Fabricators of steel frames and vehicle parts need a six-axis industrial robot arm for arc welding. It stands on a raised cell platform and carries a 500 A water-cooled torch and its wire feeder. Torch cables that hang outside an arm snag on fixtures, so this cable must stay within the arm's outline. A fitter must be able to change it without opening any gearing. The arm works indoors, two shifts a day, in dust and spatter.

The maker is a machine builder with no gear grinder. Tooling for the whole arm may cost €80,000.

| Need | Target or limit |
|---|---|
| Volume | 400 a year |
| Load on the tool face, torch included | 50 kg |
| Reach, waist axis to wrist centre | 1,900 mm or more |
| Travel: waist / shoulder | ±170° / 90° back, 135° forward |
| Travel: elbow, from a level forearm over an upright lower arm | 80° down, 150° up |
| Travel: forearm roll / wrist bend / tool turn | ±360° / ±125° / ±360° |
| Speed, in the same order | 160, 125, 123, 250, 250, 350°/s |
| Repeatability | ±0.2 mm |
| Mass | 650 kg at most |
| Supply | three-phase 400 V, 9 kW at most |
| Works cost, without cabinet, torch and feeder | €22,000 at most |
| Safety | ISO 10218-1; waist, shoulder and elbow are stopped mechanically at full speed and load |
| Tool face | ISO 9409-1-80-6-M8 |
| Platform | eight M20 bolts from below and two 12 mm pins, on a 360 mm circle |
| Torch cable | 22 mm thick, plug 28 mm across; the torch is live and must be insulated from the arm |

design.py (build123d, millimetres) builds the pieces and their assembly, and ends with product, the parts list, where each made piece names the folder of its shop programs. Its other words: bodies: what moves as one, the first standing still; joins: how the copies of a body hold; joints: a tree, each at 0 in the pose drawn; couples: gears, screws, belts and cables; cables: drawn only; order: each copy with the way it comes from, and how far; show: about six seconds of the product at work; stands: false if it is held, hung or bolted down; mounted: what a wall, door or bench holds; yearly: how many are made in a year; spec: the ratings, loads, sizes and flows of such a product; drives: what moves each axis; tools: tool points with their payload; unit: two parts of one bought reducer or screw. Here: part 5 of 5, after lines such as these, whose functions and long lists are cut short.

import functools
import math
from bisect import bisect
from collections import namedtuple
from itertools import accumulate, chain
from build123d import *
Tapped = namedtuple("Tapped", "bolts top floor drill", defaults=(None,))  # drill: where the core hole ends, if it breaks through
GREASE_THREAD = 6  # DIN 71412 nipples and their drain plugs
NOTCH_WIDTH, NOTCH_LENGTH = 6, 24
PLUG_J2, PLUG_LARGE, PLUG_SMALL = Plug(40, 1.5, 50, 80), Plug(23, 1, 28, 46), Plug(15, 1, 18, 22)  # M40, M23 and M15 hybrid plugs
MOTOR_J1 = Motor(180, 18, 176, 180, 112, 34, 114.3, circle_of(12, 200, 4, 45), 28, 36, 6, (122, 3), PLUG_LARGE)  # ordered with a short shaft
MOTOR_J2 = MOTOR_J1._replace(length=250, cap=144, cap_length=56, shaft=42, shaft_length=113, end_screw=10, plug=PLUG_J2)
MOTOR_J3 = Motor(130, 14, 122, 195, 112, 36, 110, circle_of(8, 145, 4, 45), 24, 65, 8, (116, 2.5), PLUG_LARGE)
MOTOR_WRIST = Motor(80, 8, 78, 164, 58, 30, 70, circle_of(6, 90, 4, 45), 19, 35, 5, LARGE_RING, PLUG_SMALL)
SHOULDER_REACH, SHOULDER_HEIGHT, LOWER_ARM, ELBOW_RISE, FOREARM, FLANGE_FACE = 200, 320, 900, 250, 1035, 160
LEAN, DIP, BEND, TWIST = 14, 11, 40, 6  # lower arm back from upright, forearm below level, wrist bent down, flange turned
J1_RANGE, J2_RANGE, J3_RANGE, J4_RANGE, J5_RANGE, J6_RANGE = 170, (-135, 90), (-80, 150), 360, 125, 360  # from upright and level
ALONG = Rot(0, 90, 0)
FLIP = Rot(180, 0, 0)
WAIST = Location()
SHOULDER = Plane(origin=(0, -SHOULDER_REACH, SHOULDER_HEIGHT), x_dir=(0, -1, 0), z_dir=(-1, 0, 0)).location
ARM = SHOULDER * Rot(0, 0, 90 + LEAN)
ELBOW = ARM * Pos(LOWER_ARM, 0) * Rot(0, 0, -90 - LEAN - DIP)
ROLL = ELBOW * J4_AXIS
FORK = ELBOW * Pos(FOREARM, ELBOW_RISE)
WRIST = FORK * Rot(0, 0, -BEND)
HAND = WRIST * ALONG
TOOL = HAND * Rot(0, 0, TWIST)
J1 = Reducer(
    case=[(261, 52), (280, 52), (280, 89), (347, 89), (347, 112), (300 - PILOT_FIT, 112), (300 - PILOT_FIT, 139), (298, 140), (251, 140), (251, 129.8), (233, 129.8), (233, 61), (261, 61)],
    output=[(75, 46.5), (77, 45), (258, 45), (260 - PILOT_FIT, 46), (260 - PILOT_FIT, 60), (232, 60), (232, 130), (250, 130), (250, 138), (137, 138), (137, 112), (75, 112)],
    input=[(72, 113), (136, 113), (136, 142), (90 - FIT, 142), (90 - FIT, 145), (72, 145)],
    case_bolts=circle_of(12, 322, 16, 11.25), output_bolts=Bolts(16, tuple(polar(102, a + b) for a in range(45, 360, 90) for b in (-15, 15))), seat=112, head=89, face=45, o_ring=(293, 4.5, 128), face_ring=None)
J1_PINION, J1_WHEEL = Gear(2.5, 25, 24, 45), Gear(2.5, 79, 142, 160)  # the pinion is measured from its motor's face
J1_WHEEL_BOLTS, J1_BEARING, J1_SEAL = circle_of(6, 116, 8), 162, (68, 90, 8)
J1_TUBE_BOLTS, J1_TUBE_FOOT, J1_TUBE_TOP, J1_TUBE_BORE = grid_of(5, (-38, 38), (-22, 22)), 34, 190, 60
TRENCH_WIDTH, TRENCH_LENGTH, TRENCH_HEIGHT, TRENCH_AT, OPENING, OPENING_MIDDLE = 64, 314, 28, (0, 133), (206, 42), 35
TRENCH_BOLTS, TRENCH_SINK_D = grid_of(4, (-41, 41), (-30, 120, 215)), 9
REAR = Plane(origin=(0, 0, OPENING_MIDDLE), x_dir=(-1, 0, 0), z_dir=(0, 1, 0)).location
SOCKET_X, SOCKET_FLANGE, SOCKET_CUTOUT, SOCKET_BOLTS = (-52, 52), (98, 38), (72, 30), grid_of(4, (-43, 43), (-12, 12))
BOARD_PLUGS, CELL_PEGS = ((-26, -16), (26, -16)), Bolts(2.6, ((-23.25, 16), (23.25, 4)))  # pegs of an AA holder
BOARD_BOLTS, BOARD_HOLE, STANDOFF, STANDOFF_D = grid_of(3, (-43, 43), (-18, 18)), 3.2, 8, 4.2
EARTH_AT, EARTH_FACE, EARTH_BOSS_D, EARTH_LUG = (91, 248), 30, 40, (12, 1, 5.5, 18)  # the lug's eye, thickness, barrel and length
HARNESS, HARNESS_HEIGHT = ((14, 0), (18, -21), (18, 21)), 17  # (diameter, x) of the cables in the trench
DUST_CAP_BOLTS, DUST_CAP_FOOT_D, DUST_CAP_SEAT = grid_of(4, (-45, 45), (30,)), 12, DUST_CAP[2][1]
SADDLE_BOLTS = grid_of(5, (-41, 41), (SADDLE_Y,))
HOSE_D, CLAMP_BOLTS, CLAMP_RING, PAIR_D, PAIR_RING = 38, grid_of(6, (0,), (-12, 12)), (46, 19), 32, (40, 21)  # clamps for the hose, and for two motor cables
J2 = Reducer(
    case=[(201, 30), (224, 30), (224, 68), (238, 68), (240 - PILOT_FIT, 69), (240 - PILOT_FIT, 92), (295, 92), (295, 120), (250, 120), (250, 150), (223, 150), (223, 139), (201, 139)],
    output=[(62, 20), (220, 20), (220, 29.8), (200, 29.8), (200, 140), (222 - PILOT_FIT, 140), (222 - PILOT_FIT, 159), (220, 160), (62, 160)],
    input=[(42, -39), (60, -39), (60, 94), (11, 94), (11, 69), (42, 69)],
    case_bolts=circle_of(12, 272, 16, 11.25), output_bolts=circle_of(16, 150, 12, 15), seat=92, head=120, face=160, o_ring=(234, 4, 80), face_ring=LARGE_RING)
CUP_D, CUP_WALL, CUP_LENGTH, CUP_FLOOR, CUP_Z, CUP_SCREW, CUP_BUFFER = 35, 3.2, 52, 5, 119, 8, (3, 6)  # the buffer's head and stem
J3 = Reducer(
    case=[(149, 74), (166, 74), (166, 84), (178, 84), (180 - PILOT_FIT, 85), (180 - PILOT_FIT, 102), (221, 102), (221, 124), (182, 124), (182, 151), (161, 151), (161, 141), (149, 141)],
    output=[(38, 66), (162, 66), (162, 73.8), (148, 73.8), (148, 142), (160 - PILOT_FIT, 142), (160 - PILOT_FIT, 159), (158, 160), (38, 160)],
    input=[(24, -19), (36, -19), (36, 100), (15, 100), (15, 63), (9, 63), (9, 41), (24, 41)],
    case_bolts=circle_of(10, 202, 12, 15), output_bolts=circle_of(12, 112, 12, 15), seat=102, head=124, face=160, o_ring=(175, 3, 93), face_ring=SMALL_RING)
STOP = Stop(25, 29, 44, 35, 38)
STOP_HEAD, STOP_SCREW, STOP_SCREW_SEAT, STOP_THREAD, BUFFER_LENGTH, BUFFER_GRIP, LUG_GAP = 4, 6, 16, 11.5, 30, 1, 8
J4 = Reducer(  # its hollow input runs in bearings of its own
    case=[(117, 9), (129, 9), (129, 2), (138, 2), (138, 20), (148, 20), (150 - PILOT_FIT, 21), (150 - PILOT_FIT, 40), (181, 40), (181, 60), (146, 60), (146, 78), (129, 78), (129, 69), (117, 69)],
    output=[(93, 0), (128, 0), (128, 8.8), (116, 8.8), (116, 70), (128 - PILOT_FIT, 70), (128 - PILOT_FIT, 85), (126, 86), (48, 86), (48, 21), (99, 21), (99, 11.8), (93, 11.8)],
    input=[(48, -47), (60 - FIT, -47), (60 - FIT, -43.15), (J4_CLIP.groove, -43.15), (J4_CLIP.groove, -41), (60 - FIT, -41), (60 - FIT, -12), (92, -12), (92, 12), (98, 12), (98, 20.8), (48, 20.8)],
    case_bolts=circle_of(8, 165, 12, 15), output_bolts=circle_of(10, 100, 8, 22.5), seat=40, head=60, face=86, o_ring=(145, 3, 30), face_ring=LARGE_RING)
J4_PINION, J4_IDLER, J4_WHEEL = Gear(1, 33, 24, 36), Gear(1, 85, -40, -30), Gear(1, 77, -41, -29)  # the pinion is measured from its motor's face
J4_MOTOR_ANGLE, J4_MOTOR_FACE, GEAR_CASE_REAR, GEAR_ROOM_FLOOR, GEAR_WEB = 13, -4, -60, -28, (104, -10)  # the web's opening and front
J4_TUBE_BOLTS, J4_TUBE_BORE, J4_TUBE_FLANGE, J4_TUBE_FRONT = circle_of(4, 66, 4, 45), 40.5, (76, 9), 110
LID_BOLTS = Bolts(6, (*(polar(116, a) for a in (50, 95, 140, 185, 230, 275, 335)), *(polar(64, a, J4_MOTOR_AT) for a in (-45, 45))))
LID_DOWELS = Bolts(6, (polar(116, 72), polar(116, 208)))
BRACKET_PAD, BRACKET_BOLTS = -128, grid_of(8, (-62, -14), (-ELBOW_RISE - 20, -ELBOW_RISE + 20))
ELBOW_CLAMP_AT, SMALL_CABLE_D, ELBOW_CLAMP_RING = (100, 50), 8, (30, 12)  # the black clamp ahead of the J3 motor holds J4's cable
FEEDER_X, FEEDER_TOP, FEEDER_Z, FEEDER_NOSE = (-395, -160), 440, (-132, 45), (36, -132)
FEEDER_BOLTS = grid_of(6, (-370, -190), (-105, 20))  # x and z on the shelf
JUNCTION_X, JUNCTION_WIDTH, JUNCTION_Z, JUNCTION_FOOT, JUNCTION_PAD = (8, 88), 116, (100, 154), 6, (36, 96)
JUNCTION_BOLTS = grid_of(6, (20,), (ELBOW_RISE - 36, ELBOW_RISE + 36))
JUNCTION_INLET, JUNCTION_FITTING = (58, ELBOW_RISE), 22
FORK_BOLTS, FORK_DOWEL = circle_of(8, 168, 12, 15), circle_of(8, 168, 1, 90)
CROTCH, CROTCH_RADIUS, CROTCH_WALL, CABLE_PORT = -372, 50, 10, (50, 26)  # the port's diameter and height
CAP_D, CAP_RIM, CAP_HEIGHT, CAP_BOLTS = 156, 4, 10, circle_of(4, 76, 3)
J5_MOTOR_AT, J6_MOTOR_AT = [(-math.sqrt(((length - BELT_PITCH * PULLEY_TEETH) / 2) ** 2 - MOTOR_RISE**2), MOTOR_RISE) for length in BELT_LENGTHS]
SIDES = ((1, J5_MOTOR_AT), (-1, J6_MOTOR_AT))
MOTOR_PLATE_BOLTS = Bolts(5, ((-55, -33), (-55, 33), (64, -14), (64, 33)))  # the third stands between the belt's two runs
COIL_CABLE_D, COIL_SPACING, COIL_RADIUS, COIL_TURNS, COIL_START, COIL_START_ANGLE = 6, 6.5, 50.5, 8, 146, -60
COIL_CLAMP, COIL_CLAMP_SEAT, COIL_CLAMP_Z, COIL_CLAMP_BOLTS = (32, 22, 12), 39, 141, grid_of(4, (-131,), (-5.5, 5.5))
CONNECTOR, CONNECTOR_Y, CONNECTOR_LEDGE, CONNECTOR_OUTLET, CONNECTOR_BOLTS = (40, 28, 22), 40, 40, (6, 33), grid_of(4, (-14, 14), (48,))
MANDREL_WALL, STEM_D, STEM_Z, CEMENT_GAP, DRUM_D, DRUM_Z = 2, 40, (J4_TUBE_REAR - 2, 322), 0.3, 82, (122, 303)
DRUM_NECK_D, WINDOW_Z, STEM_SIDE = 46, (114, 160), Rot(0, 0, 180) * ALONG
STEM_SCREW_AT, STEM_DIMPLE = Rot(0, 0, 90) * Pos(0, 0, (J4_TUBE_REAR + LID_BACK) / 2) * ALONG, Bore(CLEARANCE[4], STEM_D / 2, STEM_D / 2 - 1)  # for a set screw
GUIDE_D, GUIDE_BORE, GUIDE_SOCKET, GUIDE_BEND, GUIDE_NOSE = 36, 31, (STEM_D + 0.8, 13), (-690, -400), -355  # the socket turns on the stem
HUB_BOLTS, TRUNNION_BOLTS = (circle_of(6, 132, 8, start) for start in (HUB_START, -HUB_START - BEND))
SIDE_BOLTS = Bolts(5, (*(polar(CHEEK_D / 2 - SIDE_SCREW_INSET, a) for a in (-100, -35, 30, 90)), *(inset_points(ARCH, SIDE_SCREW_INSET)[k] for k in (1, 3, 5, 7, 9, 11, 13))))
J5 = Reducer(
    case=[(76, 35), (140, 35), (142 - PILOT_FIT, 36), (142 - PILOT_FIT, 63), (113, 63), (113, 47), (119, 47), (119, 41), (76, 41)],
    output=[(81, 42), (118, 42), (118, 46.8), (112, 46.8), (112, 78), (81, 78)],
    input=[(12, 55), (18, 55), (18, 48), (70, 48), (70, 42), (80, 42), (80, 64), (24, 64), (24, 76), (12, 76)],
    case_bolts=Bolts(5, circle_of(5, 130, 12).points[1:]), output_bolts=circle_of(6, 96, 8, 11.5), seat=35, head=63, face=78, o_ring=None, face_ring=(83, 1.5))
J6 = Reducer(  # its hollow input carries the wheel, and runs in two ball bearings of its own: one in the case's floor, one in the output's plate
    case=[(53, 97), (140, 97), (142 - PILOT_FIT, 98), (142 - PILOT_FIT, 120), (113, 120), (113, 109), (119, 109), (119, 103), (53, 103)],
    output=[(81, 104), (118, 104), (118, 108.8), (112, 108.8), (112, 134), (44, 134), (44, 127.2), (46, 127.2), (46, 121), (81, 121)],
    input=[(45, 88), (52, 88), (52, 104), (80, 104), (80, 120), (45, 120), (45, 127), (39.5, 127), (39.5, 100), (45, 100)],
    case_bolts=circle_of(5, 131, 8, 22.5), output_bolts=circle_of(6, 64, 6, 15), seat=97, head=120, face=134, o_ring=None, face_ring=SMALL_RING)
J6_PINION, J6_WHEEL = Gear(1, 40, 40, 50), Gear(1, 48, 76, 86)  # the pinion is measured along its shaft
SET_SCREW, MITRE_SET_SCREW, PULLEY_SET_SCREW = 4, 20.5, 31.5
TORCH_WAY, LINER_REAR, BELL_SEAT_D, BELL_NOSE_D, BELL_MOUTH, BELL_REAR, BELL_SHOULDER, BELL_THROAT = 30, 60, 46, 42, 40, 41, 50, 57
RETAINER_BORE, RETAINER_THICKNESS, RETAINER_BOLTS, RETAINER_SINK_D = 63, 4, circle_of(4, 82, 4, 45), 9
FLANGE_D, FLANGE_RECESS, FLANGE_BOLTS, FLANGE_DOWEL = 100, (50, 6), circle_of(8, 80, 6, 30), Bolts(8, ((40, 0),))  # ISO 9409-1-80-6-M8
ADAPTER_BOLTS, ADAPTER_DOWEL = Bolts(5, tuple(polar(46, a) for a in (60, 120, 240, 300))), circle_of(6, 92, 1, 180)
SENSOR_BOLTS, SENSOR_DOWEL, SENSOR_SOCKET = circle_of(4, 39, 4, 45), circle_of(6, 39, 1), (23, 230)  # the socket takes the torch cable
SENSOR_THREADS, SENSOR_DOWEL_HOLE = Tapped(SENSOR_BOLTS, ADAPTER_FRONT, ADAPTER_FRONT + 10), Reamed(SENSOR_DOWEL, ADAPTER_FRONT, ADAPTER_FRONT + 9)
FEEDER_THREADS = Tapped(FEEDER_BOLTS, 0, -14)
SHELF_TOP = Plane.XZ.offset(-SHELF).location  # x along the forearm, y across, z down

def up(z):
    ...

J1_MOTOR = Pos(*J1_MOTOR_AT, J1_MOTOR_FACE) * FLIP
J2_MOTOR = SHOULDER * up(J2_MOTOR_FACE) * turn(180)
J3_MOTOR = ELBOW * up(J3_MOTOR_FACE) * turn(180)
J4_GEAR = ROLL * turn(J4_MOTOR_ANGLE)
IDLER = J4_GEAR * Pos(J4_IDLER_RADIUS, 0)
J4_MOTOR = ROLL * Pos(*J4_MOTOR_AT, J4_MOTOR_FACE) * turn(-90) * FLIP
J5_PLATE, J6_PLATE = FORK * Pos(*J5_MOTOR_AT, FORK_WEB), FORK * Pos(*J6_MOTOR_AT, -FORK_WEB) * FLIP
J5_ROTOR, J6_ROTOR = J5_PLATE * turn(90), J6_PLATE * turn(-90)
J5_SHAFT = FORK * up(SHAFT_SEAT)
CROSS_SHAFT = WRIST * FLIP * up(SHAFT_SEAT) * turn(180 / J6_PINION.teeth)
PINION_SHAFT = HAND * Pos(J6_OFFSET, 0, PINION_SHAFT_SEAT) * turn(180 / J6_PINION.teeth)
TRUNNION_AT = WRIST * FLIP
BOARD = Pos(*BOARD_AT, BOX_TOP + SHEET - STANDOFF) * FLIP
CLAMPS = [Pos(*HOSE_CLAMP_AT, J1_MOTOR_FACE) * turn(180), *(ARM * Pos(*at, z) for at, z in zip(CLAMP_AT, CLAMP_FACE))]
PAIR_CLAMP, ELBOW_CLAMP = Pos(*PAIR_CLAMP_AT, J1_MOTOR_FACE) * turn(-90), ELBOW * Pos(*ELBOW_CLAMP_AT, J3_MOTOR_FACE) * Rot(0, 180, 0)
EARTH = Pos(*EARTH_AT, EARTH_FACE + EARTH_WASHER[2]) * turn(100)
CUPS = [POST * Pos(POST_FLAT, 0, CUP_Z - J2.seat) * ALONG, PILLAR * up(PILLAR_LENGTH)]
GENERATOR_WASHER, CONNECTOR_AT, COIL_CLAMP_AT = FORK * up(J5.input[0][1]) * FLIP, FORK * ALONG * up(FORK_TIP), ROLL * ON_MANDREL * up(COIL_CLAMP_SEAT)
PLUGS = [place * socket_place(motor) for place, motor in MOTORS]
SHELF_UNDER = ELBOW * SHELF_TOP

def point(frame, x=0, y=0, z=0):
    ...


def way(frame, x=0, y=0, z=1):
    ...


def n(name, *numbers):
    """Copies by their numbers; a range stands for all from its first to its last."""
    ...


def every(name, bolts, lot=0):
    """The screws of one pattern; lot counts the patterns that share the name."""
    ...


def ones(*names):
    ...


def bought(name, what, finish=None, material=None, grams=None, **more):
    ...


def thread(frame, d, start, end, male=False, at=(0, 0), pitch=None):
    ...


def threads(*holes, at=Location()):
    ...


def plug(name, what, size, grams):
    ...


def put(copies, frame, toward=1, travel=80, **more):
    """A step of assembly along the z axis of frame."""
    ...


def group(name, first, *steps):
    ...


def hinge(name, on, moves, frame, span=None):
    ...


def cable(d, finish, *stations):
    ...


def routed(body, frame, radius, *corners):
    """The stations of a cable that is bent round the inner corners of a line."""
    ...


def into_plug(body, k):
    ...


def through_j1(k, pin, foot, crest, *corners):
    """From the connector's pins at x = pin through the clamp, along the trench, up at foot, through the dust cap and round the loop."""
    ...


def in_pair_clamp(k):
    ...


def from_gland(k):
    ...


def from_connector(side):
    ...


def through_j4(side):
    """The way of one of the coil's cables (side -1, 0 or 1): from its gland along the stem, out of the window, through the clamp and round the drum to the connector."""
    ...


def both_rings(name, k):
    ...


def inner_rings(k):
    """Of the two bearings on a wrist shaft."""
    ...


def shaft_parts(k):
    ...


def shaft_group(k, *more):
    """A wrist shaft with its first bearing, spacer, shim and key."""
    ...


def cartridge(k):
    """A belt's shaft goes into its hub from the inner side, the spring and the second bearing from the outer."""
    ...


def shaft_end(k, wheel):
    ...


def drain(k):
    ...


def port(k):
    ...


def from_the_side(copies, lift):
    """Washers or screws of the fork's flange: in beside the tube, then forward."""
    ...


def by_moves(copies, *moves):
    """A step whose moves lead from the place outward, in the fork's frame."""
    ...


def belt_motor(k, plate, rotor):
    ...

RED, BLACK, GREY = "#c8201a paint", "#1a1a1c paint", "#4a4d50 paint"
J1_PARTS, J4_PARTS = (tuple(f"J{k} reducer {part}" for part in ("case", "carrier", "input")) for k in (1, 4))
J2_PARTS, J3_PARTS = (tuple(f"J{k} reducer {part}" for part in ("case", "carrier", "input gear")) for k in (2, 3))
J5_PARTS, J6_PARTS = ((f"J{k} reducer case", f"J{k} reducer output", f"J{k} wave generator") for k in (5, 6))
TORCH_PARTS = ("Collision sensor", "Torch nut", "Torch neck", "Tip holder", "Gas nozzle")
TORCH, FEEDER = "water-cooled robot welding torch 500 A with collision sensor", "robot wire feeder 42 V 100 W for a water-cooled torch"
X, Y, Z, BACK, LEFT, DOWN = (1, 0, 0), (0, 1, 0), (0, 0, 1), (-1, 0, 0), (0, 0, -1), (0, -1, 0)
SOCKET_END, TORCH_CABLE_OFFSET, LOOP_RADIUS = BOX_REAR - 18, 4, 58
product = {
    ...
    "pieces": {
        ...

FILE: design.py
        **bought("Mitre gear", "hardened and ground Zerol mitre bevel gear, module 1.5, 20 teeth, of a matched pair", "steel", "steel", threads=[thread(ALONG, SET_SCREW, 12, 7.8, at=(-MITRE_SET_SCREW, 0))]),
        **bought("Stop buffer", f"polyurethane buffer sleeve {STOP.buffer} x {STOP.d - BUFFER_GRIP} x {BUFFER_LENGTH}", "#b8241c plastic", "TPU"),
        **bought("J2 stop buffer", f"polyurethane push-in buffer for a {CUP_D} x {CUP_WALL} tube", "#b8241c plastic", "TPU"),
        **bought("Grommet", f"rubber grommet {GUIDE_D} for a {CABLE_PORT[0]} hole", "black rubber", "rubber NBR"), **bought("Gauge hole stopper", f"rubber stopper {NOTCH_WIDTH}", "black rubber", "rubber NBR"),
        **bought("Grease nipple", "grease nipple DIN 71412 A M6", "zinc steel", "steel", threads=[thread(WAIST, GREASE_THREAD, 0, -5.5, True)]),
        **bought("Core plug", "rubber blanking plug 50", "black rubber", "rubber NBR"), **bought("Hose clamp", "conduit clamp 38", "black plastic", "PA6-GF30"),
        **bought("Cable clamp", "cable clamp 32", "black plastic", "PA6-GF30"), **bought("Harness clamp", "block cable clamp for three cables", "black plastic", "PA6-GF30"),
        **bought("Coil clamp", "block cable clamp for three 6 mm cables", "black plastic", "PA6-GF30"), **bought("Elbow cable clamp", "cable clamp 8", "black plastic", "PA6-GF30"),
        **bought("Panel connector", "modular rectangular panel connector, power and signal, 690 V 70 A", "grey paint", "aluminium", 240, threads=threads(Tapped(SOCKET_BOLTS, 0, -6))),
        **plug("Motor plug", "keyed M23 hybrid motor plug 630 V 30 A", PLUG_LARGE, 110), **plug("J2 motor plug", "keyed M40 hybrid motor plug 630 V 70 A", PLUG_J2, 420),
        **plug("Wrist motor plug", "keyed M15 hybrid motor plug 630 V 14 A", PLUG_SMALL, 30),
        **bought("Wrist connector", "keyed rectangular hybrid connector 630 V 8 A, plug and socket, with cable clamps", "black plastic", "PA6-GF30", 45),
        **bought("Junction box", "junction box with terminals and cable glands", BLACK, "aluminium", 900),
        **bought("Wire feeder", FEEDER, BLACK, "steel", 7100, threads=threads(FEEDER_THREADS, at=SHELF_TOP)),
        **bought("Collision sensor", TORCH, "#303234 paint", "aluminium", 1300, threads=threads(SENSOR_THREADS)),
        **bought("Torch nut", TORCH, "copper", "brass", 150), **bought("Torch neck", TORCH, "#d8d8d2 plastic", "stainless steel", 450),
        **bought("Tip holder", TORCH, "brass", "brass", 80), **bought("Gas nozzle", TORCH, "nickel", "copper", 200),
    },
    "bodies": {
        "base": ones("Base"),
        "turret": [*ones("Turret", "J1 reducer case", "J1 O-ring", "J1 bearing outer ring", "J1 lip seal", "J1 motor", "J2 reducer case", "J2 O-ring", "J2 motor", "Hose clamp", "Cable clamp"),
                   *ones("Dust cap", "J1 stop bar", "J2 stop post", "J2 stop pillar", "Post screw", "Pillar screw"), *every("Dust cap screw", DUST_CAP_BOLTS),
                   *every("J1 case screw", J1.case_bolts), *every("J2 case screw", J2.case_bolts), *n("Large motor screw", (1, 8)), *n("Large motor O-ring", 1, 2),
                   *n("Clamp screw", 1, 2, 7, 8), *n("Stop bar screw", 1, 2), *n("J2 stop cup", 1, 2), *n("J2 stop buffer", 1, 2), *n("Grease nipple", 1, 2), *ones("Motor plug", "J2 motor plug")],
        "lower arm": [*ones("Lower arm", "J2 reducer carrier", "J3 reducer carrier"), *every("J2 carrier screw", J2.output_bolts), *every("J3 carrier screw", J3.output_bolts),
                      *n("Large face O-ring", 2), *n("Small face O-ring", 1), *n("Core plug", 1, 2), *n("Hose clamp", 2, 3), *n("Clamp screw", (3, 6)), *n("Drain washer", 1, 2), *n("Drain screw", 1, 2)],
        "elbow": [*ones("Elbow housing", "J3 reducer case", "J3 O-ring", "J3 motor", "J3 motor O-ring", "J4 reducer case", "J4 O-ring", "Wrist motor", "Large face O-ring", "Gear cover", "Gear cover O-ring", "J4 cable tube",
                        "J4 tube O-ring", "Feeder bracket", "Wire feeder", "Junction box", "Wrist motor plug", "Elbow cable clamp", "J4 liner", "Coil mandrel", "Mandrel set screw", "Coil clamp"),
                  *n("Clamp screw", 9, 10), *every("Coil clamp screw", COIL_CLAMP_BOLTS),
                  *every("J3 case screw", J3.case_bolts), *every("J3 motor screw", MOTOR_J3.bolts), *every("J4 case screw", J4.case_bolts), *every("Wrist motor screw", MOTOR_WRIST.bolts), *every("Cover dowel", LID_DOWELS),
                  *every("Gear cover screw", LID_BOLTS), *every("Lock washer", BRACKET_BOLTS), *every("Bracket screw", BRACKET_BOLTS), *every("Shelf screw", FEEDER_BOLTS), *every("Junction screw", JUNCTION_BOLTS),
                  *n("Stop pin", 1, 2), *n("Stop screw", 1, 2), *n("Stop buffer", 1, 2), *n("Grease nipple", 3, 4), *n("Motor plug", 2), *every("J4 tube screw", J4_TUBE_BOLTS), *n("Shaft bearing outer ring", 5, 6)],
        # The belts run round their pulleys, but stand here with the fork
        "forearm": [*ones("Forearm tube", "J4 reducer carrier", "J4 lip seal", "Fork", "Fork dowel", "Wrist connector", "J5 hub", "J5 hub O-ring", "Trunnion", "Right cover", "Left cover", "J5 reducer output", "Cheek bearing inner ring", "J5 belt", "J6 belt"),
                    *every("J4 carrier washer", J4.output_bolts), *every("J4 carrier screw", J4.output_bolts), *every("Fork washer", FORK_BOLTS), *every("Fork screw", FORK_BOLTS), *every("J5 output screw", J5.output_bolts),
                    *every("Wrist connector screw", CONNECTOR_BOLTS), *n("Large face O-ring", 3), *n("Drain washer", 3), *n("Drain screw", 3), *ones("Guide tube", "Grommet", "Gauge hole stopper"),
                    *ones("Trunnion circlip"), *every("Access hole stopper", RETAINER_BOLTS),
                    *(copy for name in ("Shaft bearing outer ring", "Pulley bearing outer ring", "Pulley wave washer", "Bearing circlip", "Cover gasket") for copy in n(name, 1, 2)),
                    *(copy for k in (0, 1) for copy in [*n("Wrist motor", k + 2), *n("Wrist motor plug", k + 2), *every("Wrist motor screw", MOTOR_WRIST.bolts, k + 1), *n("Motor plate", k + 1), *every("Motor plate screw", MOTOR_PLATE_BOLTS, k),
                                                        *every("Motor plate washer", MOTOR_PLATE_BOLTS, k), *every("Hub washer", HUB_BOLTS, k), *every("Hub screw", HUB_BOLTS, k),
                                                        *every("Side cover screw", SIDE_BOLTS, k), *n("Cheek cap", k + 1), *every("Cap screw", CAP_BOLTS, k)])],
        "wrist": [*ones("Wrist housing", "J5 reducer case", "J5 O-ring", "Cheek bearing outer ring", "J6 reducer case", "J6 O-ring", "J6 lip seal", "Wrist ring", "Bell mouth", "Pinion wave washer"),
                  *ones("Bearing retainer"), *every("Retainer screw", RETAINER_BOLTS),
                  *every("J5 case screw", J5.case_bolts), *every("J6 case screw", J6.case_bolts), *n("Shaft bearing outer ring", 3, 4), *n("Bearing circlip", 3), *n("Port washer", 2), *n("Port screw", 2)],
        "flange": [*ones("Tool flange", "J6 reducer output", "J6 cable tube", "J6 liner", "Flange dowel", "Insulating flange", "Torch adapter", *TORCH_PARTS), *n("Small face O-ring", 2), *n("Torch dowel", 1, 2),
                   *every("J6 output screw", J6.output_bolts), *every("Insulator washer", FLANGE_BOLTS), *every("Insulator screw", FLANGE_BOLTS), *every("Adapter screw", ADAPTER_BOLTS), *every("Sensor screw", SENSOR_BOLTS)],
        "J1 wheel": [*ones("J1 wheel", "J1 reducer input", "J1 bearing inner ring"), *every("J1 wheel screw", J1_WHEEL_BOLTS)],
        "J1 rotor": ones("J1 rotor", "J1 pinion", "J1 end washer", "J1 end screw"),
        "J2 rotor": ones("J2 rotor", "J2 reducer input gear", "J2 end screw"),
        "J3 rotor": ones("J3 rotor", "J3 reducer input gear", "J3 end screw"),
        "J4 wheel": ones("J4 wheel", "J4 reducer input", "J4 wheel key", "J4 wheel circlip"),
        "J4 idler": [*ones("J4 idler"), *n("Shaft bearing inner ring", 5, 6)],
        "J4 rotor": ones("Wrist rotor", "J4 pinion", "End washer", "End screw"),
        "J5 shaft": [*shaft_parts(0), *ones("J5 wave generator", "Generator washer", "Generator screw", "Shaft pulley")],

        "J5 rotor": [*n("Wrist rotor", 2), *ones("Motor pulley", "Pulley set screw")],
        "J6 wheel": ones("J6 wave generator", "J6 wheel"),
        "J6 pinion shaft": [*shaft_parts(2), *ones("J6 pinion"), *n("Mitre gear", 2), *n("Mitre set screw", 2)],
        "J6 cross shaft": [*shaft_parts(1), *n("Shaft pulley", 2), *ones("Mitre gear", "Mitre set screw")],
        "J6 rotor": [*n("Wrist rotor", 3), *n("Motor pulley", 2), *n("Pulley set screw", 2)],
    },
    # Lip seals, dowels and inner rings are drawn at their nominal sizes; their grip comes from the seals' oversize, m6 pins and k5 seats
    # The outer rings of the J1 bearing and the idler's slide in their seats, and their balls hold them. The cheek bearing's slides into an H7 seat, and is clamped.
    "joins": [
        *([copy, "Box lid-1", "press"] for copy in every("Standoff", BOARD_BOLTS)),  # self-clinching
        *([copy, "Elbow housing-1", "press"] for copy in every("Cover dowel", LID_DOWELS)),
        *([copy, "Lower arm-1", "press"] for copy in n("Core plug", 1, 2)),
        *([copy, "Trunnion-1", "press"] for copy in every("Access hole stopper", RETAINER_BOLTS)),
        *([copy, f"Wrist shaft-{k + 1}", "press"] for k in range(3) for copy in inner_rings(k)),
        *([copy, "J4 idler-1", "press"] for copy in n("Shaft bearing inner ring", 5, 6)),
        ["Torch dowel-1", "Insulating flange-1", "press"], ["Torch dowel-2", "Collision sensor-1", "press"],
        *([f"{a}-1", f"{b}-1", "press"] for a, b in (("J1 bearing inner ring", "J1 wheel"), ("J1 lip seal", "Turret"), ("J4 lip seal", "Forearm tube"), ("J6 lip seal", "Wrist housing"),
                                                     ("Cheek bearing inner ring", "Trunnion"), ("Flange dowel", "Tool flange"), ("Fork dowel", "Fork"), ("Carrier dowel", "Base"),
                                                     ("J1 liner", "J1 cable tube"), ("J2 stop post", "Turret"), ("J6 wheel", "J6 wave generator"), ("Bell mouth", "Wrist housing"),
                                                     ("Grommet", "Fork"), ("Guide tube", "Grommet"), ("Gauge hole stopper", "Fork"))),
        *([f"J2 stop buffer-{k}", f"J2 stop cup-{k}", "press"] for k in (1, 2)),
        ["J6 cable tube-1", "Tool flange-1", "glue"],  # retaining compound, which also seals it
        ["Coil mandrel-1", "J4 liner-1", "glue"],  # solvent cement
    ],
    # The ranges are the controller's. The stops of J1 to J3 meet their lugs one or two degrees further on; the wrist has none.
    "joints": [
        hinge("J1", "base", "turret", up(J1.head), (-J1_RANGE, J1_RANGE)),
        hinge("J2", "turret", "lower arm", SHOULDER * up(J2.head), (a - LEAN for a in J2_RANGE)),
        hinge("J3", "lower arm", "elbow", ELBOW * up(J3.head), (a + LEAN + DIP for a in J3_RANGE)),
        hinge("J4", "elbow", "forearm", ROLL * up(J4.head), (-J4_RANGE, J4_RANGE)),
        hinge("J5", "forearm", "wrist", FORK, (BEND - J5_RANGE, BEND + J5_RANGE)),
        hinge("J6", "wrist", "flange", HAND * up(J6.head), (-J6_RANGE - TWIST, J6_RANGE - TWIST)),
        hinge("J1 wheel", "turret", "J1 wheel", up(J1_BEARING)), hinge("J1 rotor", "turret", "J1 rotor", J1_MOTOR * FLIP),
        hinge("J2 rotor", "turret", "J2 rotor", J2_MOTOR), hinge("J3 rotor", "elbow", "J3 rotor", J3_MOTOR),
        hinge("J4 wheel", "elbow", "J4 wheel", ROLL), hinge("J4 idler", "elbow", "J4 idler", IDLER * up(GEAR_ROOM_FLOOR)), hinge("J4 rotor", "elbow", "J4 rotor", J4_MOTOR * FLIP),
        hinge("J5 shaft", "forearm", "J5 shaft", J5_SHAFT), hinge("J5 rotor", "forearm", "J5 rotor", J5_PLATE),
        hinge("J6 wheel", "wrist", "J6 wheel", HAND * up(J6.seat)), hinge("J6 pinion shaft", "wrist", "J6 pinion shaft", PINION_SHAFT),
        # The cross shaft runs in the trunnion, on the J5 axis; its turn is counted from the wrist, which carries the other mitre gear
        hinge("J6 cross shaft", "wrist", "J6 cross shaft", CROSS_SHAFT), hinge("J6 rotor", "forearm", "J6 rotor", J6_PLATE),
    ],
    "couples": [
        {"follows": "J1 wheel", "drive": "J1", "ratio": -34.86, "between": ones("J1 reducer input", "J1 reducer carrier"), "unit": True},
        {"follows": "J1 rotor", "drive": "J1 wheel", "ratio": -J1_WHEEL.teeth / J1_PINION.teeth, "between": ones("J1 pinion", "J1 wheel")},
        {"follows": "J2 rotor", "drive": "J2", "ratio": 139, "between": ones("J2 reducer input gear", "J2 reducer carrier"), "unit": True},
        {"follows": "J3 rotor", "drive": "J3", "ratio": -145.61, "between": ones("J3 reducer input gear", "J3 reducer carrier"), "unit": True},
        {"follows": "J4 wheel", "drive": "J4", "ratio": -59, "between": ones("J4 reducer input", "J4 reducer carrier"), "unit": True},
        {"follows": "J4 idler", "drive": "J4 wheel", "ratio": -J4_WHEEL.teeth / J4_IDLER.teeth, "between": ones("J4 idler", "J4 wheel")},
        {"follows": "J4 rotor", "drive": "J4 idler", "ratio": -J4_IDLER.teeth / J4_PINION.teeth, "between": ones("J4 pinion", "J4 idler")},
        {"follows": "J5 shaft", "drive": "J5", "ratio": 101, "between": ones("J5 wave generator", "J5 reducer case"), "unit": True},
        {"follows": "J5 rotor", "drive": "J5 shaft", "between": ones("Motor pulley", "Shaft pulley"), "belt": "J5 belt-1"},
        {"follows": "J6 wheel", "drive": "J6", "ratio": 81, "between": ones("J6 wave generator", "J6 reducer output"), "unit": True},
        {"follows": "J6 pinion shaft", "drive": "J6 wheel", "ratio": -J6_WHEEL.teeth / J6_PINION.teeth, "between": ones("J6 pinion", "J6 wheel")},
        {"follows": "J6 cross shaft", "drive": "J6 pinion shaft", "ratio": -1, "between": n("Mitre gear", 1, 2)},
        # The J6 rotor also turns once with each turn of J5, which a couple with one driver can't say
        {"follows": "J6 rotor", "drive": "J6 cross shaft", "between": ["Motor pulley-2", "Shaft pulley-2"], "belt": "J6 belt-1"},
    ],
    # Rated is what both motor and reducer bear without a pause. Stretched out with 50 kg on the flange, J2 holds 3,230 N m, J3 1,100, J4 115 and J5 100.
    "drives": [
        {"joint": "J1", "by": ones("J1 motor", "J1 rotor"), "rated": 1600, "peak": 4000, "speed": 160, "brake": True},
        {"joint": "J2", "by": ones("J2 motor", "J2 rotor"), "rated": 3700, "peak": 7500, "speed": 125, "brake": True},
        {"joint": "J3", "by": ones("J3 motor", "J3 rotor"), "rated": 1220, "peak": 2800, "speed": 123, "brake": True},
        {"joint": "J4", "by": ones("Wrist motor", "Wrist rotor"), "rated": 340, "peak": 700, "speed": 250, "brake": True},
        {"joint": "J5", "by": ["Wrist motor-2", "Wrist rotor-2"], "rated": 200, "peak": 430, "speed": 250, "brake": True},
        {"joint": "J6", "by": ["Wrist motor-3", "Wrist rotor-3"], "rated": 125, "peak": 300, "speed": 350, "brake": True, "with": "J5"},
    ],
    "tools": [{"on": "Tool flange-1", "at": point(TOOL, 0, 0, FLANGE_FACE), "payload_kg": 50}],  # the torch is part of it
    # Rails, all from the cabinet, which has the breaker and a fuse for each rail. Its two-channel stop circuit cuts the drives and drops the brakes.
    #   400 V three-phase, one drive a motor: J1 12 A (28 peak), J2 21 A (52 peak), J3 9 A (27 peak), J4 to J6 3 A each (9 peak)
    #   24 V 5 A for the six brakes; 5 V 1 A for the six encoders; 42 V 4 A for the feeder; 24 V for its gas valve and the collision switch
    #   3.6 V from the cell on the battery board, through both connectors, keeps the encoders' turn counts
    #   Protective earth: a core to each motor, and a wire to the earth screw in the base; the plated connector plate bears on bare iron
    # Each motor's hybrid cable carries its phases, earth, brake, thermal protector and encoder. Connector 2 feeds J1 and J2.
    # Connector 1 feeds the arm's harness, which runs in the grey hose to the junction box; J3 to J6 and the feeder branch there.
    # J5 and J6 pass J4 in the coil, and have their hybrid cables from the wrist connector on.
    # Power cores: J1 2.5, J2 6, J3 1.5, J4 to J6 0.75, in the coil 0.5 mm2. Plugs: J1 and J3 30 A, J2 70 A, J4 to J6 14 A; the base's connectors 70 A.
    # The torch cable carries wire, gas, welding current, water both ways and the collision switch's pair, from the feeder to the torch.
    # The water, 1 l/min or more, cools its power core inside the plastic liners; the cooler's flow switch stops the arc.
    # It is changed from the front, with the torch off: its power pin, 28 across at most, is pushed through J6's liner and the guide tube into the feeder.
    # The welding source and its cooler are left out, and with them the leads that bring wire, gas, water and current to the feeder's inlets
    "cables": [
        cable(HARNESS[0][0], "black rubber", *through_j1(0, -24, (0, -3), 390, (164, -30, 390), (164, -30, 207), (162, 60, 207)), *in_pair_clamp(0),
              *routed("turret", WAIST, 45, (162, 84, 207), (162, 134, 207), (162, 130, 349), (104, 130, 349)), into_plug("turret", 0)),
        cable(HARNESS[1][0], "black rubber", *through_j1(1, -42, (-15, -13), 378, (145, -50, 378), (145, -50, 207), (146, 60, 207)), *in_pair_clamp(1),
              *routed("turret", WAIST, LOOP_RADIUS, (146, 84, 207), (146, 172, 207), (230, 172, 320), (267, 0, 320), (267, -46, 320)), into_plug("turret", 1)),
        cable(HARNESS[2][0], "black rubber", *through_j1(2, 34, (15, -13), 346, (128, -34, 346), (128, -34, 226), (-42, -34, 226), (-84, 36, 205), (-122, 36, 205)), ("turret", CLAMPS[0], (-12, *CLAMP_RING), X)),
        cable(HOSE_D, "#77797a rubber", ("turret", CLAMPS[0], (-12, *CLAMP_RING), X), ("turret", CLAMPS[0], (12, *CLAMP_RING), X), ("turret", WAIST, (-335, 110, 100), (-1, 0.2, -0.25)), ("turret", WAIST, (-455, 35, 150), (-0.1, -0.6, 1)),
              ("lower arm", ARM, (90, 130, 385), (1, -0.3, -0.5)), ("lower arm", CLAMPS[1], (-14, *CLAMP_RING), X), ("lower arm", CLAMPS[1], (14, *CLAMP_RING), X), ("lower arm", CLAMPS[2], (-14, *CLAMP_RING), X),
              ("lower arm", CLAMPS[2], (14, *CLAMP_RING), X), ("lower arm", ARM, (924, 22, 422), (0, -0.1, 1)), ("elbow", ELBOW, (33, 170, 533), (0.26, 1, -0.36)), ("elbow", ELBOW, (*JUNCTION_INLET, 412), LEFT),
              ("elbow", ELBOW, (*JUNCTION_INLET, JUNCTION_Z[1] + JUNCTION_FITTING), LEFT)),
        cable(10, "black rubber", from_gland(0), ("elbow", ELBOW, (-60, 200, 138), (-1, -0.3, -0.1)), ("elbow", ELBOW, (-110, 160, 80), (-0.1, -0.5, -1)), ("elbow", ELBOW, (-116, 90, -50), (-0.2, -0.5, -1)),
              ("elbow", ELBOW, (-160, 16, -160), (0, -0.4, -1)), into_plug("elbow", 2)),
        cable(SMALL_CABLE_D, "black rubber", from_gland(1), ("elbow", ELBOW, (-60, 224, 138), (-1, -0.2, -0.1)), ("elbow", ELBOW, (-100, 190, 70), (0, -0.4, -1)), ("elbow", ELBOW, (-92, 136, -14), (0.2, -0.6, -1)),
              ("elbow", ELBOW, (-20, 96, -50), (1, -0.2, 0)), *(("elbow", ELBOW_CLAMP, (x, *ELBOW_CLAMP_RING), BACK) for x in (12, -12)), ("elbow", ELBOW, (152, 104, -100), (0, 0.7, -1)), into_plug("elbow", 3)),
        *(cable(COIL_CABLE_D, "black rubber", *through_j4(side)) for side in (-1, 0, 1)),
        cable(SMALL_CABLE_D, "black rubber", *from_connector(1), ("forearm", FORK, (-600, 30, -32), (1, -0.1, -0.2)), ("forearm", FORK, (J5_MOTOR_AT[0] - 36, 12, -46), (1, 0, -0.2)), into_plug("forearm", 4)),
        cable(SMALL_CABLE_D, "black rubber", *from_connector(-1), into_plug("forearm", 5)),
        cable(SMALL_CABLE_D, "black rubber", from_gland(5), ("elbow", ELBOW, (-150, 300, 138), BACK), ("elbow", ELBOW, (-230, 300, FEEDER_Z[1]), LEFT)),
        # Between the fork's arms the torch cable has the slack that J5's 125 degrees take up.
        cable(22, "#3c3e3e rubber", ("elbow", ROLL, (0, 0, FEEDER_NOSE[1]), Z), *(("elbow", ROLL, (TORCH_CABLE_OFFSET, 0, z), Z) for z in (STEM_Z[0], WINDOW_Z[1])), ("forearm", FORK, (GUIDE_BEND[0], 0, 0), X),
              *(("forearm", FORK, (x, CABLE_PORT[1], 0), X) for x in (GUIDE_BEND[1], GUIDE_NOSE)), ("forearm", FORK, (-178, 88, -65), X), ("forearm", FORK, (-83, 49, -27), (1, -0.8, 0.9)),
              ("wrist", HAND, (0, 0, BELL_REAR), Z), ("flange", TOOL, (0, 0, SENSOR_SOCKET[1]), Z)),
        *(cable(3, "red plastic", ("base", BOARD, (x, y, 8), Z), ("base", WAIST, (x, 300, 39), (0, 1, -0.1)), ("base", WAIST, (x, SOCKET_END, 42), Y)) for x, y in BOARD_PLUGS),
        cable(4, "#9bb53c plastic", ("base", EARTH, (EARTH_LUG[3], 0, EARTH_LUG[2] / 2), X), ("base", WAIST, (81, SOCKET_END, OPENING_MIDDLE + 8), Y)),
    ],
    # O-rings that are "opened" are stretched over their spigots, and "wound" belts are slipped on with the motor slid forward
    # The input gears of J2 and J3 are listed with their reducers, but go in and come out on their motors' shafts
    "order": [
        {"put": ones("Base")}, *(put(ones(name), WAIST) for name in ("Earth washer", "Earth lug", "Earth screw")), put(ones("Harness clamp"), WAIST), put(every("Harness clamp screw", SADDLE_BOLTS), WAIST),
        group("J1 tube", ones("J1 cable tube"), put(ones("J1 tube O-ring"), WAIST, in_place="opened"), put(ones("J1 liner"), WAIST, 1, 180)),
        put(["@J1 tube"], WAIST), put(every("J1 tube screw", J1_TUBE_BOLTS), WAIST, 1, 180), put(ones("Carrier dowel"), WAIST), *port(1),
        group("J1 reducer", ones(*J1_PARTS), put(ones("J1 O-ring"), WAIST, in_place="opened"), put(ones("J1 drain O-ring"), WAIST, -1), put(ones("J1 wheel"), WAIST), put(every("J1 wheel screw", J1_WHEEL_BOLTS), WAIST), put(ones("J1 bearing inner ring", "J1 bearing outer ring"), WAIST)),
        group("turret", ones("Turret"), put(ones("J1 lip seal"), WAIST, -1, 130), put(["@J1 reducer"], WAIST, -1, 120), put(every("J1 case screw", J1.case_bolts), WAIST, -1, 100),
              put(ones("J2 stop post"), SHOULDER, 1, 220)),
        put(["@turret"], WAIST, 1, 170), put(every("J1 carrier screw", J1.output_bolts), WAIST, -1), put(ones("Trench cover"), WAIST, -1), put(every("Trench screw", TRENCH_BOLTS), WAIST, -1),
        {"put": ones("Dust cap"), "path": [[0, 0, 20], [0, 120, 0]]}, put(every("Dust cap screw", DUST_CAP_BOLTS), WAIST), put(ones("J1 stop bar"), WAIST, 1, 160), put(n("Stop bar screw", 1, 2), WAIST),
        group("J1 motor", ones("J1 motor", "J1 rotor"), *(put(copies, J1_MOTOR) for copies in (n("Large motor O-ring", 1), ones("J1 pinion"), ones("J1 end washer"), ones("J1 end screw")))),
        put(["@J1 motor"], WAIST, 1, 380), put(every("Large motor screw", MOTOR_J1.bolts), WAIST, 1, 340),
        group("J2 reducer", ones(*J2_PARTS), put(ones("J2 O-ring"), SHOULDER, -1, in_place="opened")), put(["@J2 reducer"], SHOULDER, 1, 280), put(every("J2 case screw", J2.case_bolts), SHOULDER, 1, 180),
        group("J2 motor", ones("J2 motor", "J2 rotor"), put(n("Large motor O-ring", 2), J2_MOTOR, 1, 100)), put(["@J2 motor"], SHOULDER, -1, 300), put(every("Large motor screw", MOTOR_J2.bolts, 1), SHOULDER, -1, 290),
        put(ones("J2 end screw"), SHOULDER, 1, 220), put(n("Large face O-ring", 2), SHOULDER), put(ones("J2 stop pillar"), WAIST),
        *(put(copies, CUPS[k - 1], 1, 150) for k, name in ((1, "Post screw"), (2, "Pillar screw")) for copies in (n("J2 stop cup", k), ones(name), n("J2 stop buffer", k))),
        put(n("Grease nipple", 1), WAIST, 1, 30), put(n("Grease nipple", 2), SHOULDER, -1, 270), put(ones("Hose clamp", "Cable clamp"), WAIST), put(n("Clamp screw", 1, 2, 7, 8), WAIST),
        group("lower arm", ones("Lower arm"), put(n("Core plug", 1, 2), ARM, -1), put(n("Hose clamp", 2, 3), ARM), put(n("Clamp screw", (3, 6)), ARM), *drain(1), *drain(2)),
        put(["@lower arm"], SHOULDER, 1, 130), put(every("J2 carrier screw", J2.output_bolts), SHOULDER, 1, 210),
        group("J4 reducer", ones(*J4_PARTS), put(ones("J4 O-ring"), ROLL, -1, in_place="opened"), put(ones("J4 wheel key"), J4_GEAR * ALONG), put(ones("J4 wheel"), ROLL, -1), put(ones("J4 wheel circlip"), ROLL, -1)),
        group("J4 idler", ones("J4 idler"), *(put(both_rings("Shaft bearing", k), IDLER, toward, 30) for k, toward in ((5, -1), (6, 1)))),
        group("J4 tube", ones("J4 cable tube"), put(ones("J4 tube O-ring"), ROLL, in_place="opened")), group("forearm tube", ones("Forearm tube"), put(ones("J4 lip seal"), ROLL, -1), *drain(3)),
        group("J4 motor", ones("Wrist motor", "Wrist rotor"), put(ones("Large face O-ring"), J4_MOTOR)),
        group("gear cover", ones("Gear cover"), put(ones("Gear cover O-ring"), ROLL), put(n("Grease nipple", 4), ROLL, -1)),
        group("J3 reducer", ones(*J3_PARTS), put(ones("J3 O-ring"), ELBOW, -1, in_place="opened")),
        group("J3 motor", ones("J3 motor", "J3 rotor"), put(ones("J3 motor O-ring"), J3_MOTOR)),
        group("mandrel", ones("Coil mandrel"), put(ones("J4 liner"), ROLL, 1, 400), put(ones("Coil clamp"), COIL_CLAMP_AT), put(every("Coil clamp screw", COIL_CLAMP_BOLTS), COIL_CLAMP_AT)),
        group("elbow", ones("Elbow housing"), put(["@J4 reducer"], ROLL, 1, 190), put(every("J4 case screw", J4.case_bolts), ROLL, 1, 150),
              put(["@J4 motor"], ROLL, 1, 210), put(every("Wrist motor screw", MOTOR_WRIST.bolts), ROLL, 1, 190), *(put(ones(name), ROLL, -1, 130) for name in ("J4 pinion", "End washer", "End screw")),
              put(["@J4 idler"], ROLL, -1, 130), put(every("Cover dowel", LID_DOWELS), ROLL, -1), put(["@gear cover"], ROLL, -1), put(every("Gear cover screw", LID_BOLTS), ROLL, -1, 90),
              put(["@J3 reducer"], ELBOW, 1, 160), put(every("J3 case screw", J3.case_bolts), ELBOW), put(["@J3 motor"], ELBOW, -1, 240), put(every("J3 motor screw", MOTOR_J3.bolts), ELBOW, -1, 220),
              put(ones("J3 end screw"), ELBOW, 1, 160), *(put(n(name, 1, 2), ELBOW, 1, 110) for name in ("Stop buffer", "Stop pin", "Stop screw")),
              *(put(copies, ELBOW, -1, 210) for copies in (n("Grease nipple", 3), ones("Elbow cable clamp"), n("Clamp screw", 9, 10))),
              put(n("Small face O-ring", 1), ELBOW), put(n("Large face O-ring", 3), ROLL), put(["@forearm tube"], ROLL, 1, 90), *(put(every(name, J4.output_bolts), ROLL, 1, 280) for name in ("J4 carrier washer", "J4 carrier screw")),
              put(["@J4 tube"], ROLL, -1, 260), put(every("J4 tube screw", J4_TUBE_BOLTS), ROLL, -1, 90), put(["@mandrel"], ROLL, 1, 430), put(ones("Mandrel set screw"), ROLL * STEM_SCREW_AT, 1, 120)),
        put(["@elbow"], ELBOW, -1, 480), put(every("J3 carrier screw", J3.output_bolts), ELBOW, 1, 200),
        shaft_group(0), shaft_group(1), shaft_group(2, put(both_rings("Shaft bearing", 4), PINION_SHAFT), put(n("Hub key", 3), PINION_SHAFT * ALONG, 1, 20)),
        group("J5 hub", ones("J5 hub"), *cartridge(0), *(put(ones(name), J5_SHAFT, -1) for name in ("J5 wave generator", "Generator washer", "Generator screw"))),
        group("trunnion", ones("Trunnion"), *cartridge(1), put(n("Mitre gear", 1), CROSS_SHAFT, -1), put(n("Mitre set screw", 1), CROSS_SHAFT * ALONG),
              *(put(copies, TRUNNION_AT, -1) for copies in (ones("Bearing retainer"), both_rings("Cheek bearing", 1), ones("Trunnion circlip")))),
        group("J6 reducer", ones(*J6_PARTS), put(ones("J6 wheel"), HAND, -1), put(n("Small face O-ring", 2), HAND)),
        group("J5 reducer", ones(*J5_PARTS[:2]), put(ones("J5 O-ring"), FORK, -1), put(ones("J5 hub O-ring"), FORK)),
        group("tool flange", ones("Tool flange"), put(ones("J6 cable tube"), TOOL, -1), put(ones("Flange dowel"), TOOL)),
        group("wrist", ones("Wrist housing"), put(ones("Bell mouth", "Pinion wave washer"), HAND), put(ones("J6 lip seal"), HAND), put(["@shaft 3"], HAND, 1, 100), put(n("Bearing circlip", 3), HAND),
              {"put": n("Mitre gear", 2), "path": [[-22 * v for v in way(HAND)], [-70 * v for v in way(WRIST)]]}, put(n("Mitre set screw", 2), PINION_SHAFT * ALONG), *shaft_end(2, ones("J6 pinion")),
              put(ones("J6 O-ring"), HAND), put(["@J6 reducer"], HAND), put(ones("Wrist ring"), HAND), put(every("J6 case screw", J6.case_bolts), HAND),
              put(["@tool flange"], HAND, 1, 110), put(every("J6 output screw", J6.output_bolts), HAND), put(["@J5 reducer"], WRIST), put(every("J5 case screw", J5.case_bolts), WRIST)),
        belt_motor(1, J5_PLATE, J5_ROTOR), belt_motor(2, J6_PLATE, J6_ROTOR),
        group("right cover", ones("Right cover"), put(n("Cheek cap", 1), FORK), put(every("Cap screw", CAP_BOLTS), FORK, -1)),
        group("left cover", ones("Left cover"), put(n("Cheek cap", 2), FORK, -1), put(every("Cap screw", CAP_BOLTS, 1), FORK)),
        group("fork", ones("Fork"), put(ones("Grommet"), ROLL), by_moves(ones("Guide tube"), (-60, 0, 0), (0, -14, 0), (-320, 0, 0)),
              put(["@wrist"], FORK * ALONG, 1, 220), put(["@J5 hub"], FORK), put(every("J5 output screw", J5.output_bolts), FORK), put(["@trunnion"], FORK, -1),
              *(put(every(name, RETAINER_BOLTS), TRUNNION_AT) for name in ("Retainer screw", "Access hole stopper")),
              *(step for k, (side, _) in enumerate(SIDES) for step in (
                  *(put(every(name, HUB_BOLTS, k), FORK, side) for name in ("Hub washer", "Hub screw")), *shaft_end(k, n("Shaft pulley", k + 1)), put([f"@J{k + 5} motor"], FORK, side, 230),
                  *(put(every(name, MOTOR_PLATE_BOLTS, k), FORK, side) for name in ("Motor plate washer", "Motor plate screw")))),
              by_moves(n("Wrist motor plug", 2), (0, -9, 0), (41, 0, 0), (0, 30, 0), (0, 0, -100)), by_moves(n("Wrist motor plug", 3), (-12, 0, 0), (0, 0, 100)), *(put(ones(f"J{k + 5} belt"), FORK, side, in_place="wound") for k, (side, _) in enumerate(SIDES)),
              put(ones("Fork dowel", "Wrist connector"), ROLL, -1), put(every("Wrist connector screw", CONNECTOR_BOLTS), ROLL, -1), *port(2), put(ones("Gauge hole stopper"), FORK),
              *(put(copies, FORK, 1 - 2 * k) for k, name in enumerate(("right", "left")) for copies in (n("Cover gasket", k + 1), [f"@{name} cover"], every("Side cover screw", SIDE_BOLTS, k)))),
        put(["@fork"], ROLL), *from_the_side(every("Fork washer", FORK_BOLTS), 20), *from_the_side(every("Fork screw", FORK_BOLTS), 45),
        put(ones("Feeder bracket"), ROLL, -1), *(put(every(name, BRACKET_BOLTS), ROLL, -1) for name in ("Lock washer", "Bracket screw")), put(ones("Wire feeder"), SHELF_UNDER, -1, 260), put(every("Shelf screw", FEEDER_BOLTS), SHELF_UNDER),
        put(ones("Junction box"), ELBOW, 1, 200), put(every("Junction screw", JUNCTION_BOLTS), ELBOW, 1, 200),
        *(put([copy], place, 1, 30) for copy, place in zip(("Motor plug-1", "J2 motor plug-1", "Motor plug-2", "Wrist motor plug-1"), PLUGS)),
        group("connector plate", ones("Connector plate"), put(n("Panel connector", 1, 2), REAR, -1), put(n("Connector screw", (1, 8)), REAR)), put(["@connector plate"], REAR), put(n("Box screw", (5, 8)), REAR),
        group("box lid", ones("Box lid"), put(every("Standoff", BOARD_BOLTS), WAIST), put(ones("Battery board"), WAIST, -1), put(every("Board screw", BOARD_BOLTS), WAIST, -1)),
        {"put": ["@box lid"], "path": [[0, 0, 30], [0, 120, 0]]}, put(n("Box screw", (1, 4)), WAIST, 1, 30),
        put(ones("J6 liner"), TOOL, 1, 110), put(ones("Insulating flange"), TOOL), *(put(every(name, FLANGE_BOLTS), TOOL) for name in ("Insulator washer", "Insulator screw")), put(n("Torch dowel", 1), TOOL),
        group("torch", ones(*TORCH_PARTS), *(put(copies, TOOL, -1) for copies in (n("Torch dowel", 2), ones("Torch adapter"), every("Sensor screw", SENSOR_BOLTS)))),
        put(["@torch"], TOOL), put(every("Adapter screw", ADAPTER_BOLTS), TOOL, 1, 30),
    ],
    "show": [
        {"move": {"J1": -40, "J2": -22, "J3": 8, "J4": -30, "J5": -10}, "seconds": 1.3},
        {"move": {"J2": -36, "J3": 14, "J6": -180}, "seconds": 0.9},
        {"move": {"J1": 20, "J4": 25, "J5": -20, "J6": 0}, "seconds": 1.7, "steady": True},
        {"move": {"J1": 30, "J2": -40, "J3": 22, "J6": 190}, "seconds": 1.1, "steady": True},
        {"move": {"J1": 0, "J2": 0, "J3": 0, "J4": 0, "J5": 0, "J6": 0}, "seconds": 1.4},
    ],
    "stands": False,  # bolted to its platform
    "mounted": ones("Base"),
    "spec": {"grams": 561000, "volts": 400, "watts": 9000},  # the controller caps the drives to keep the whole draw within this; the six motors' ratings add up to 14.4 kW
}
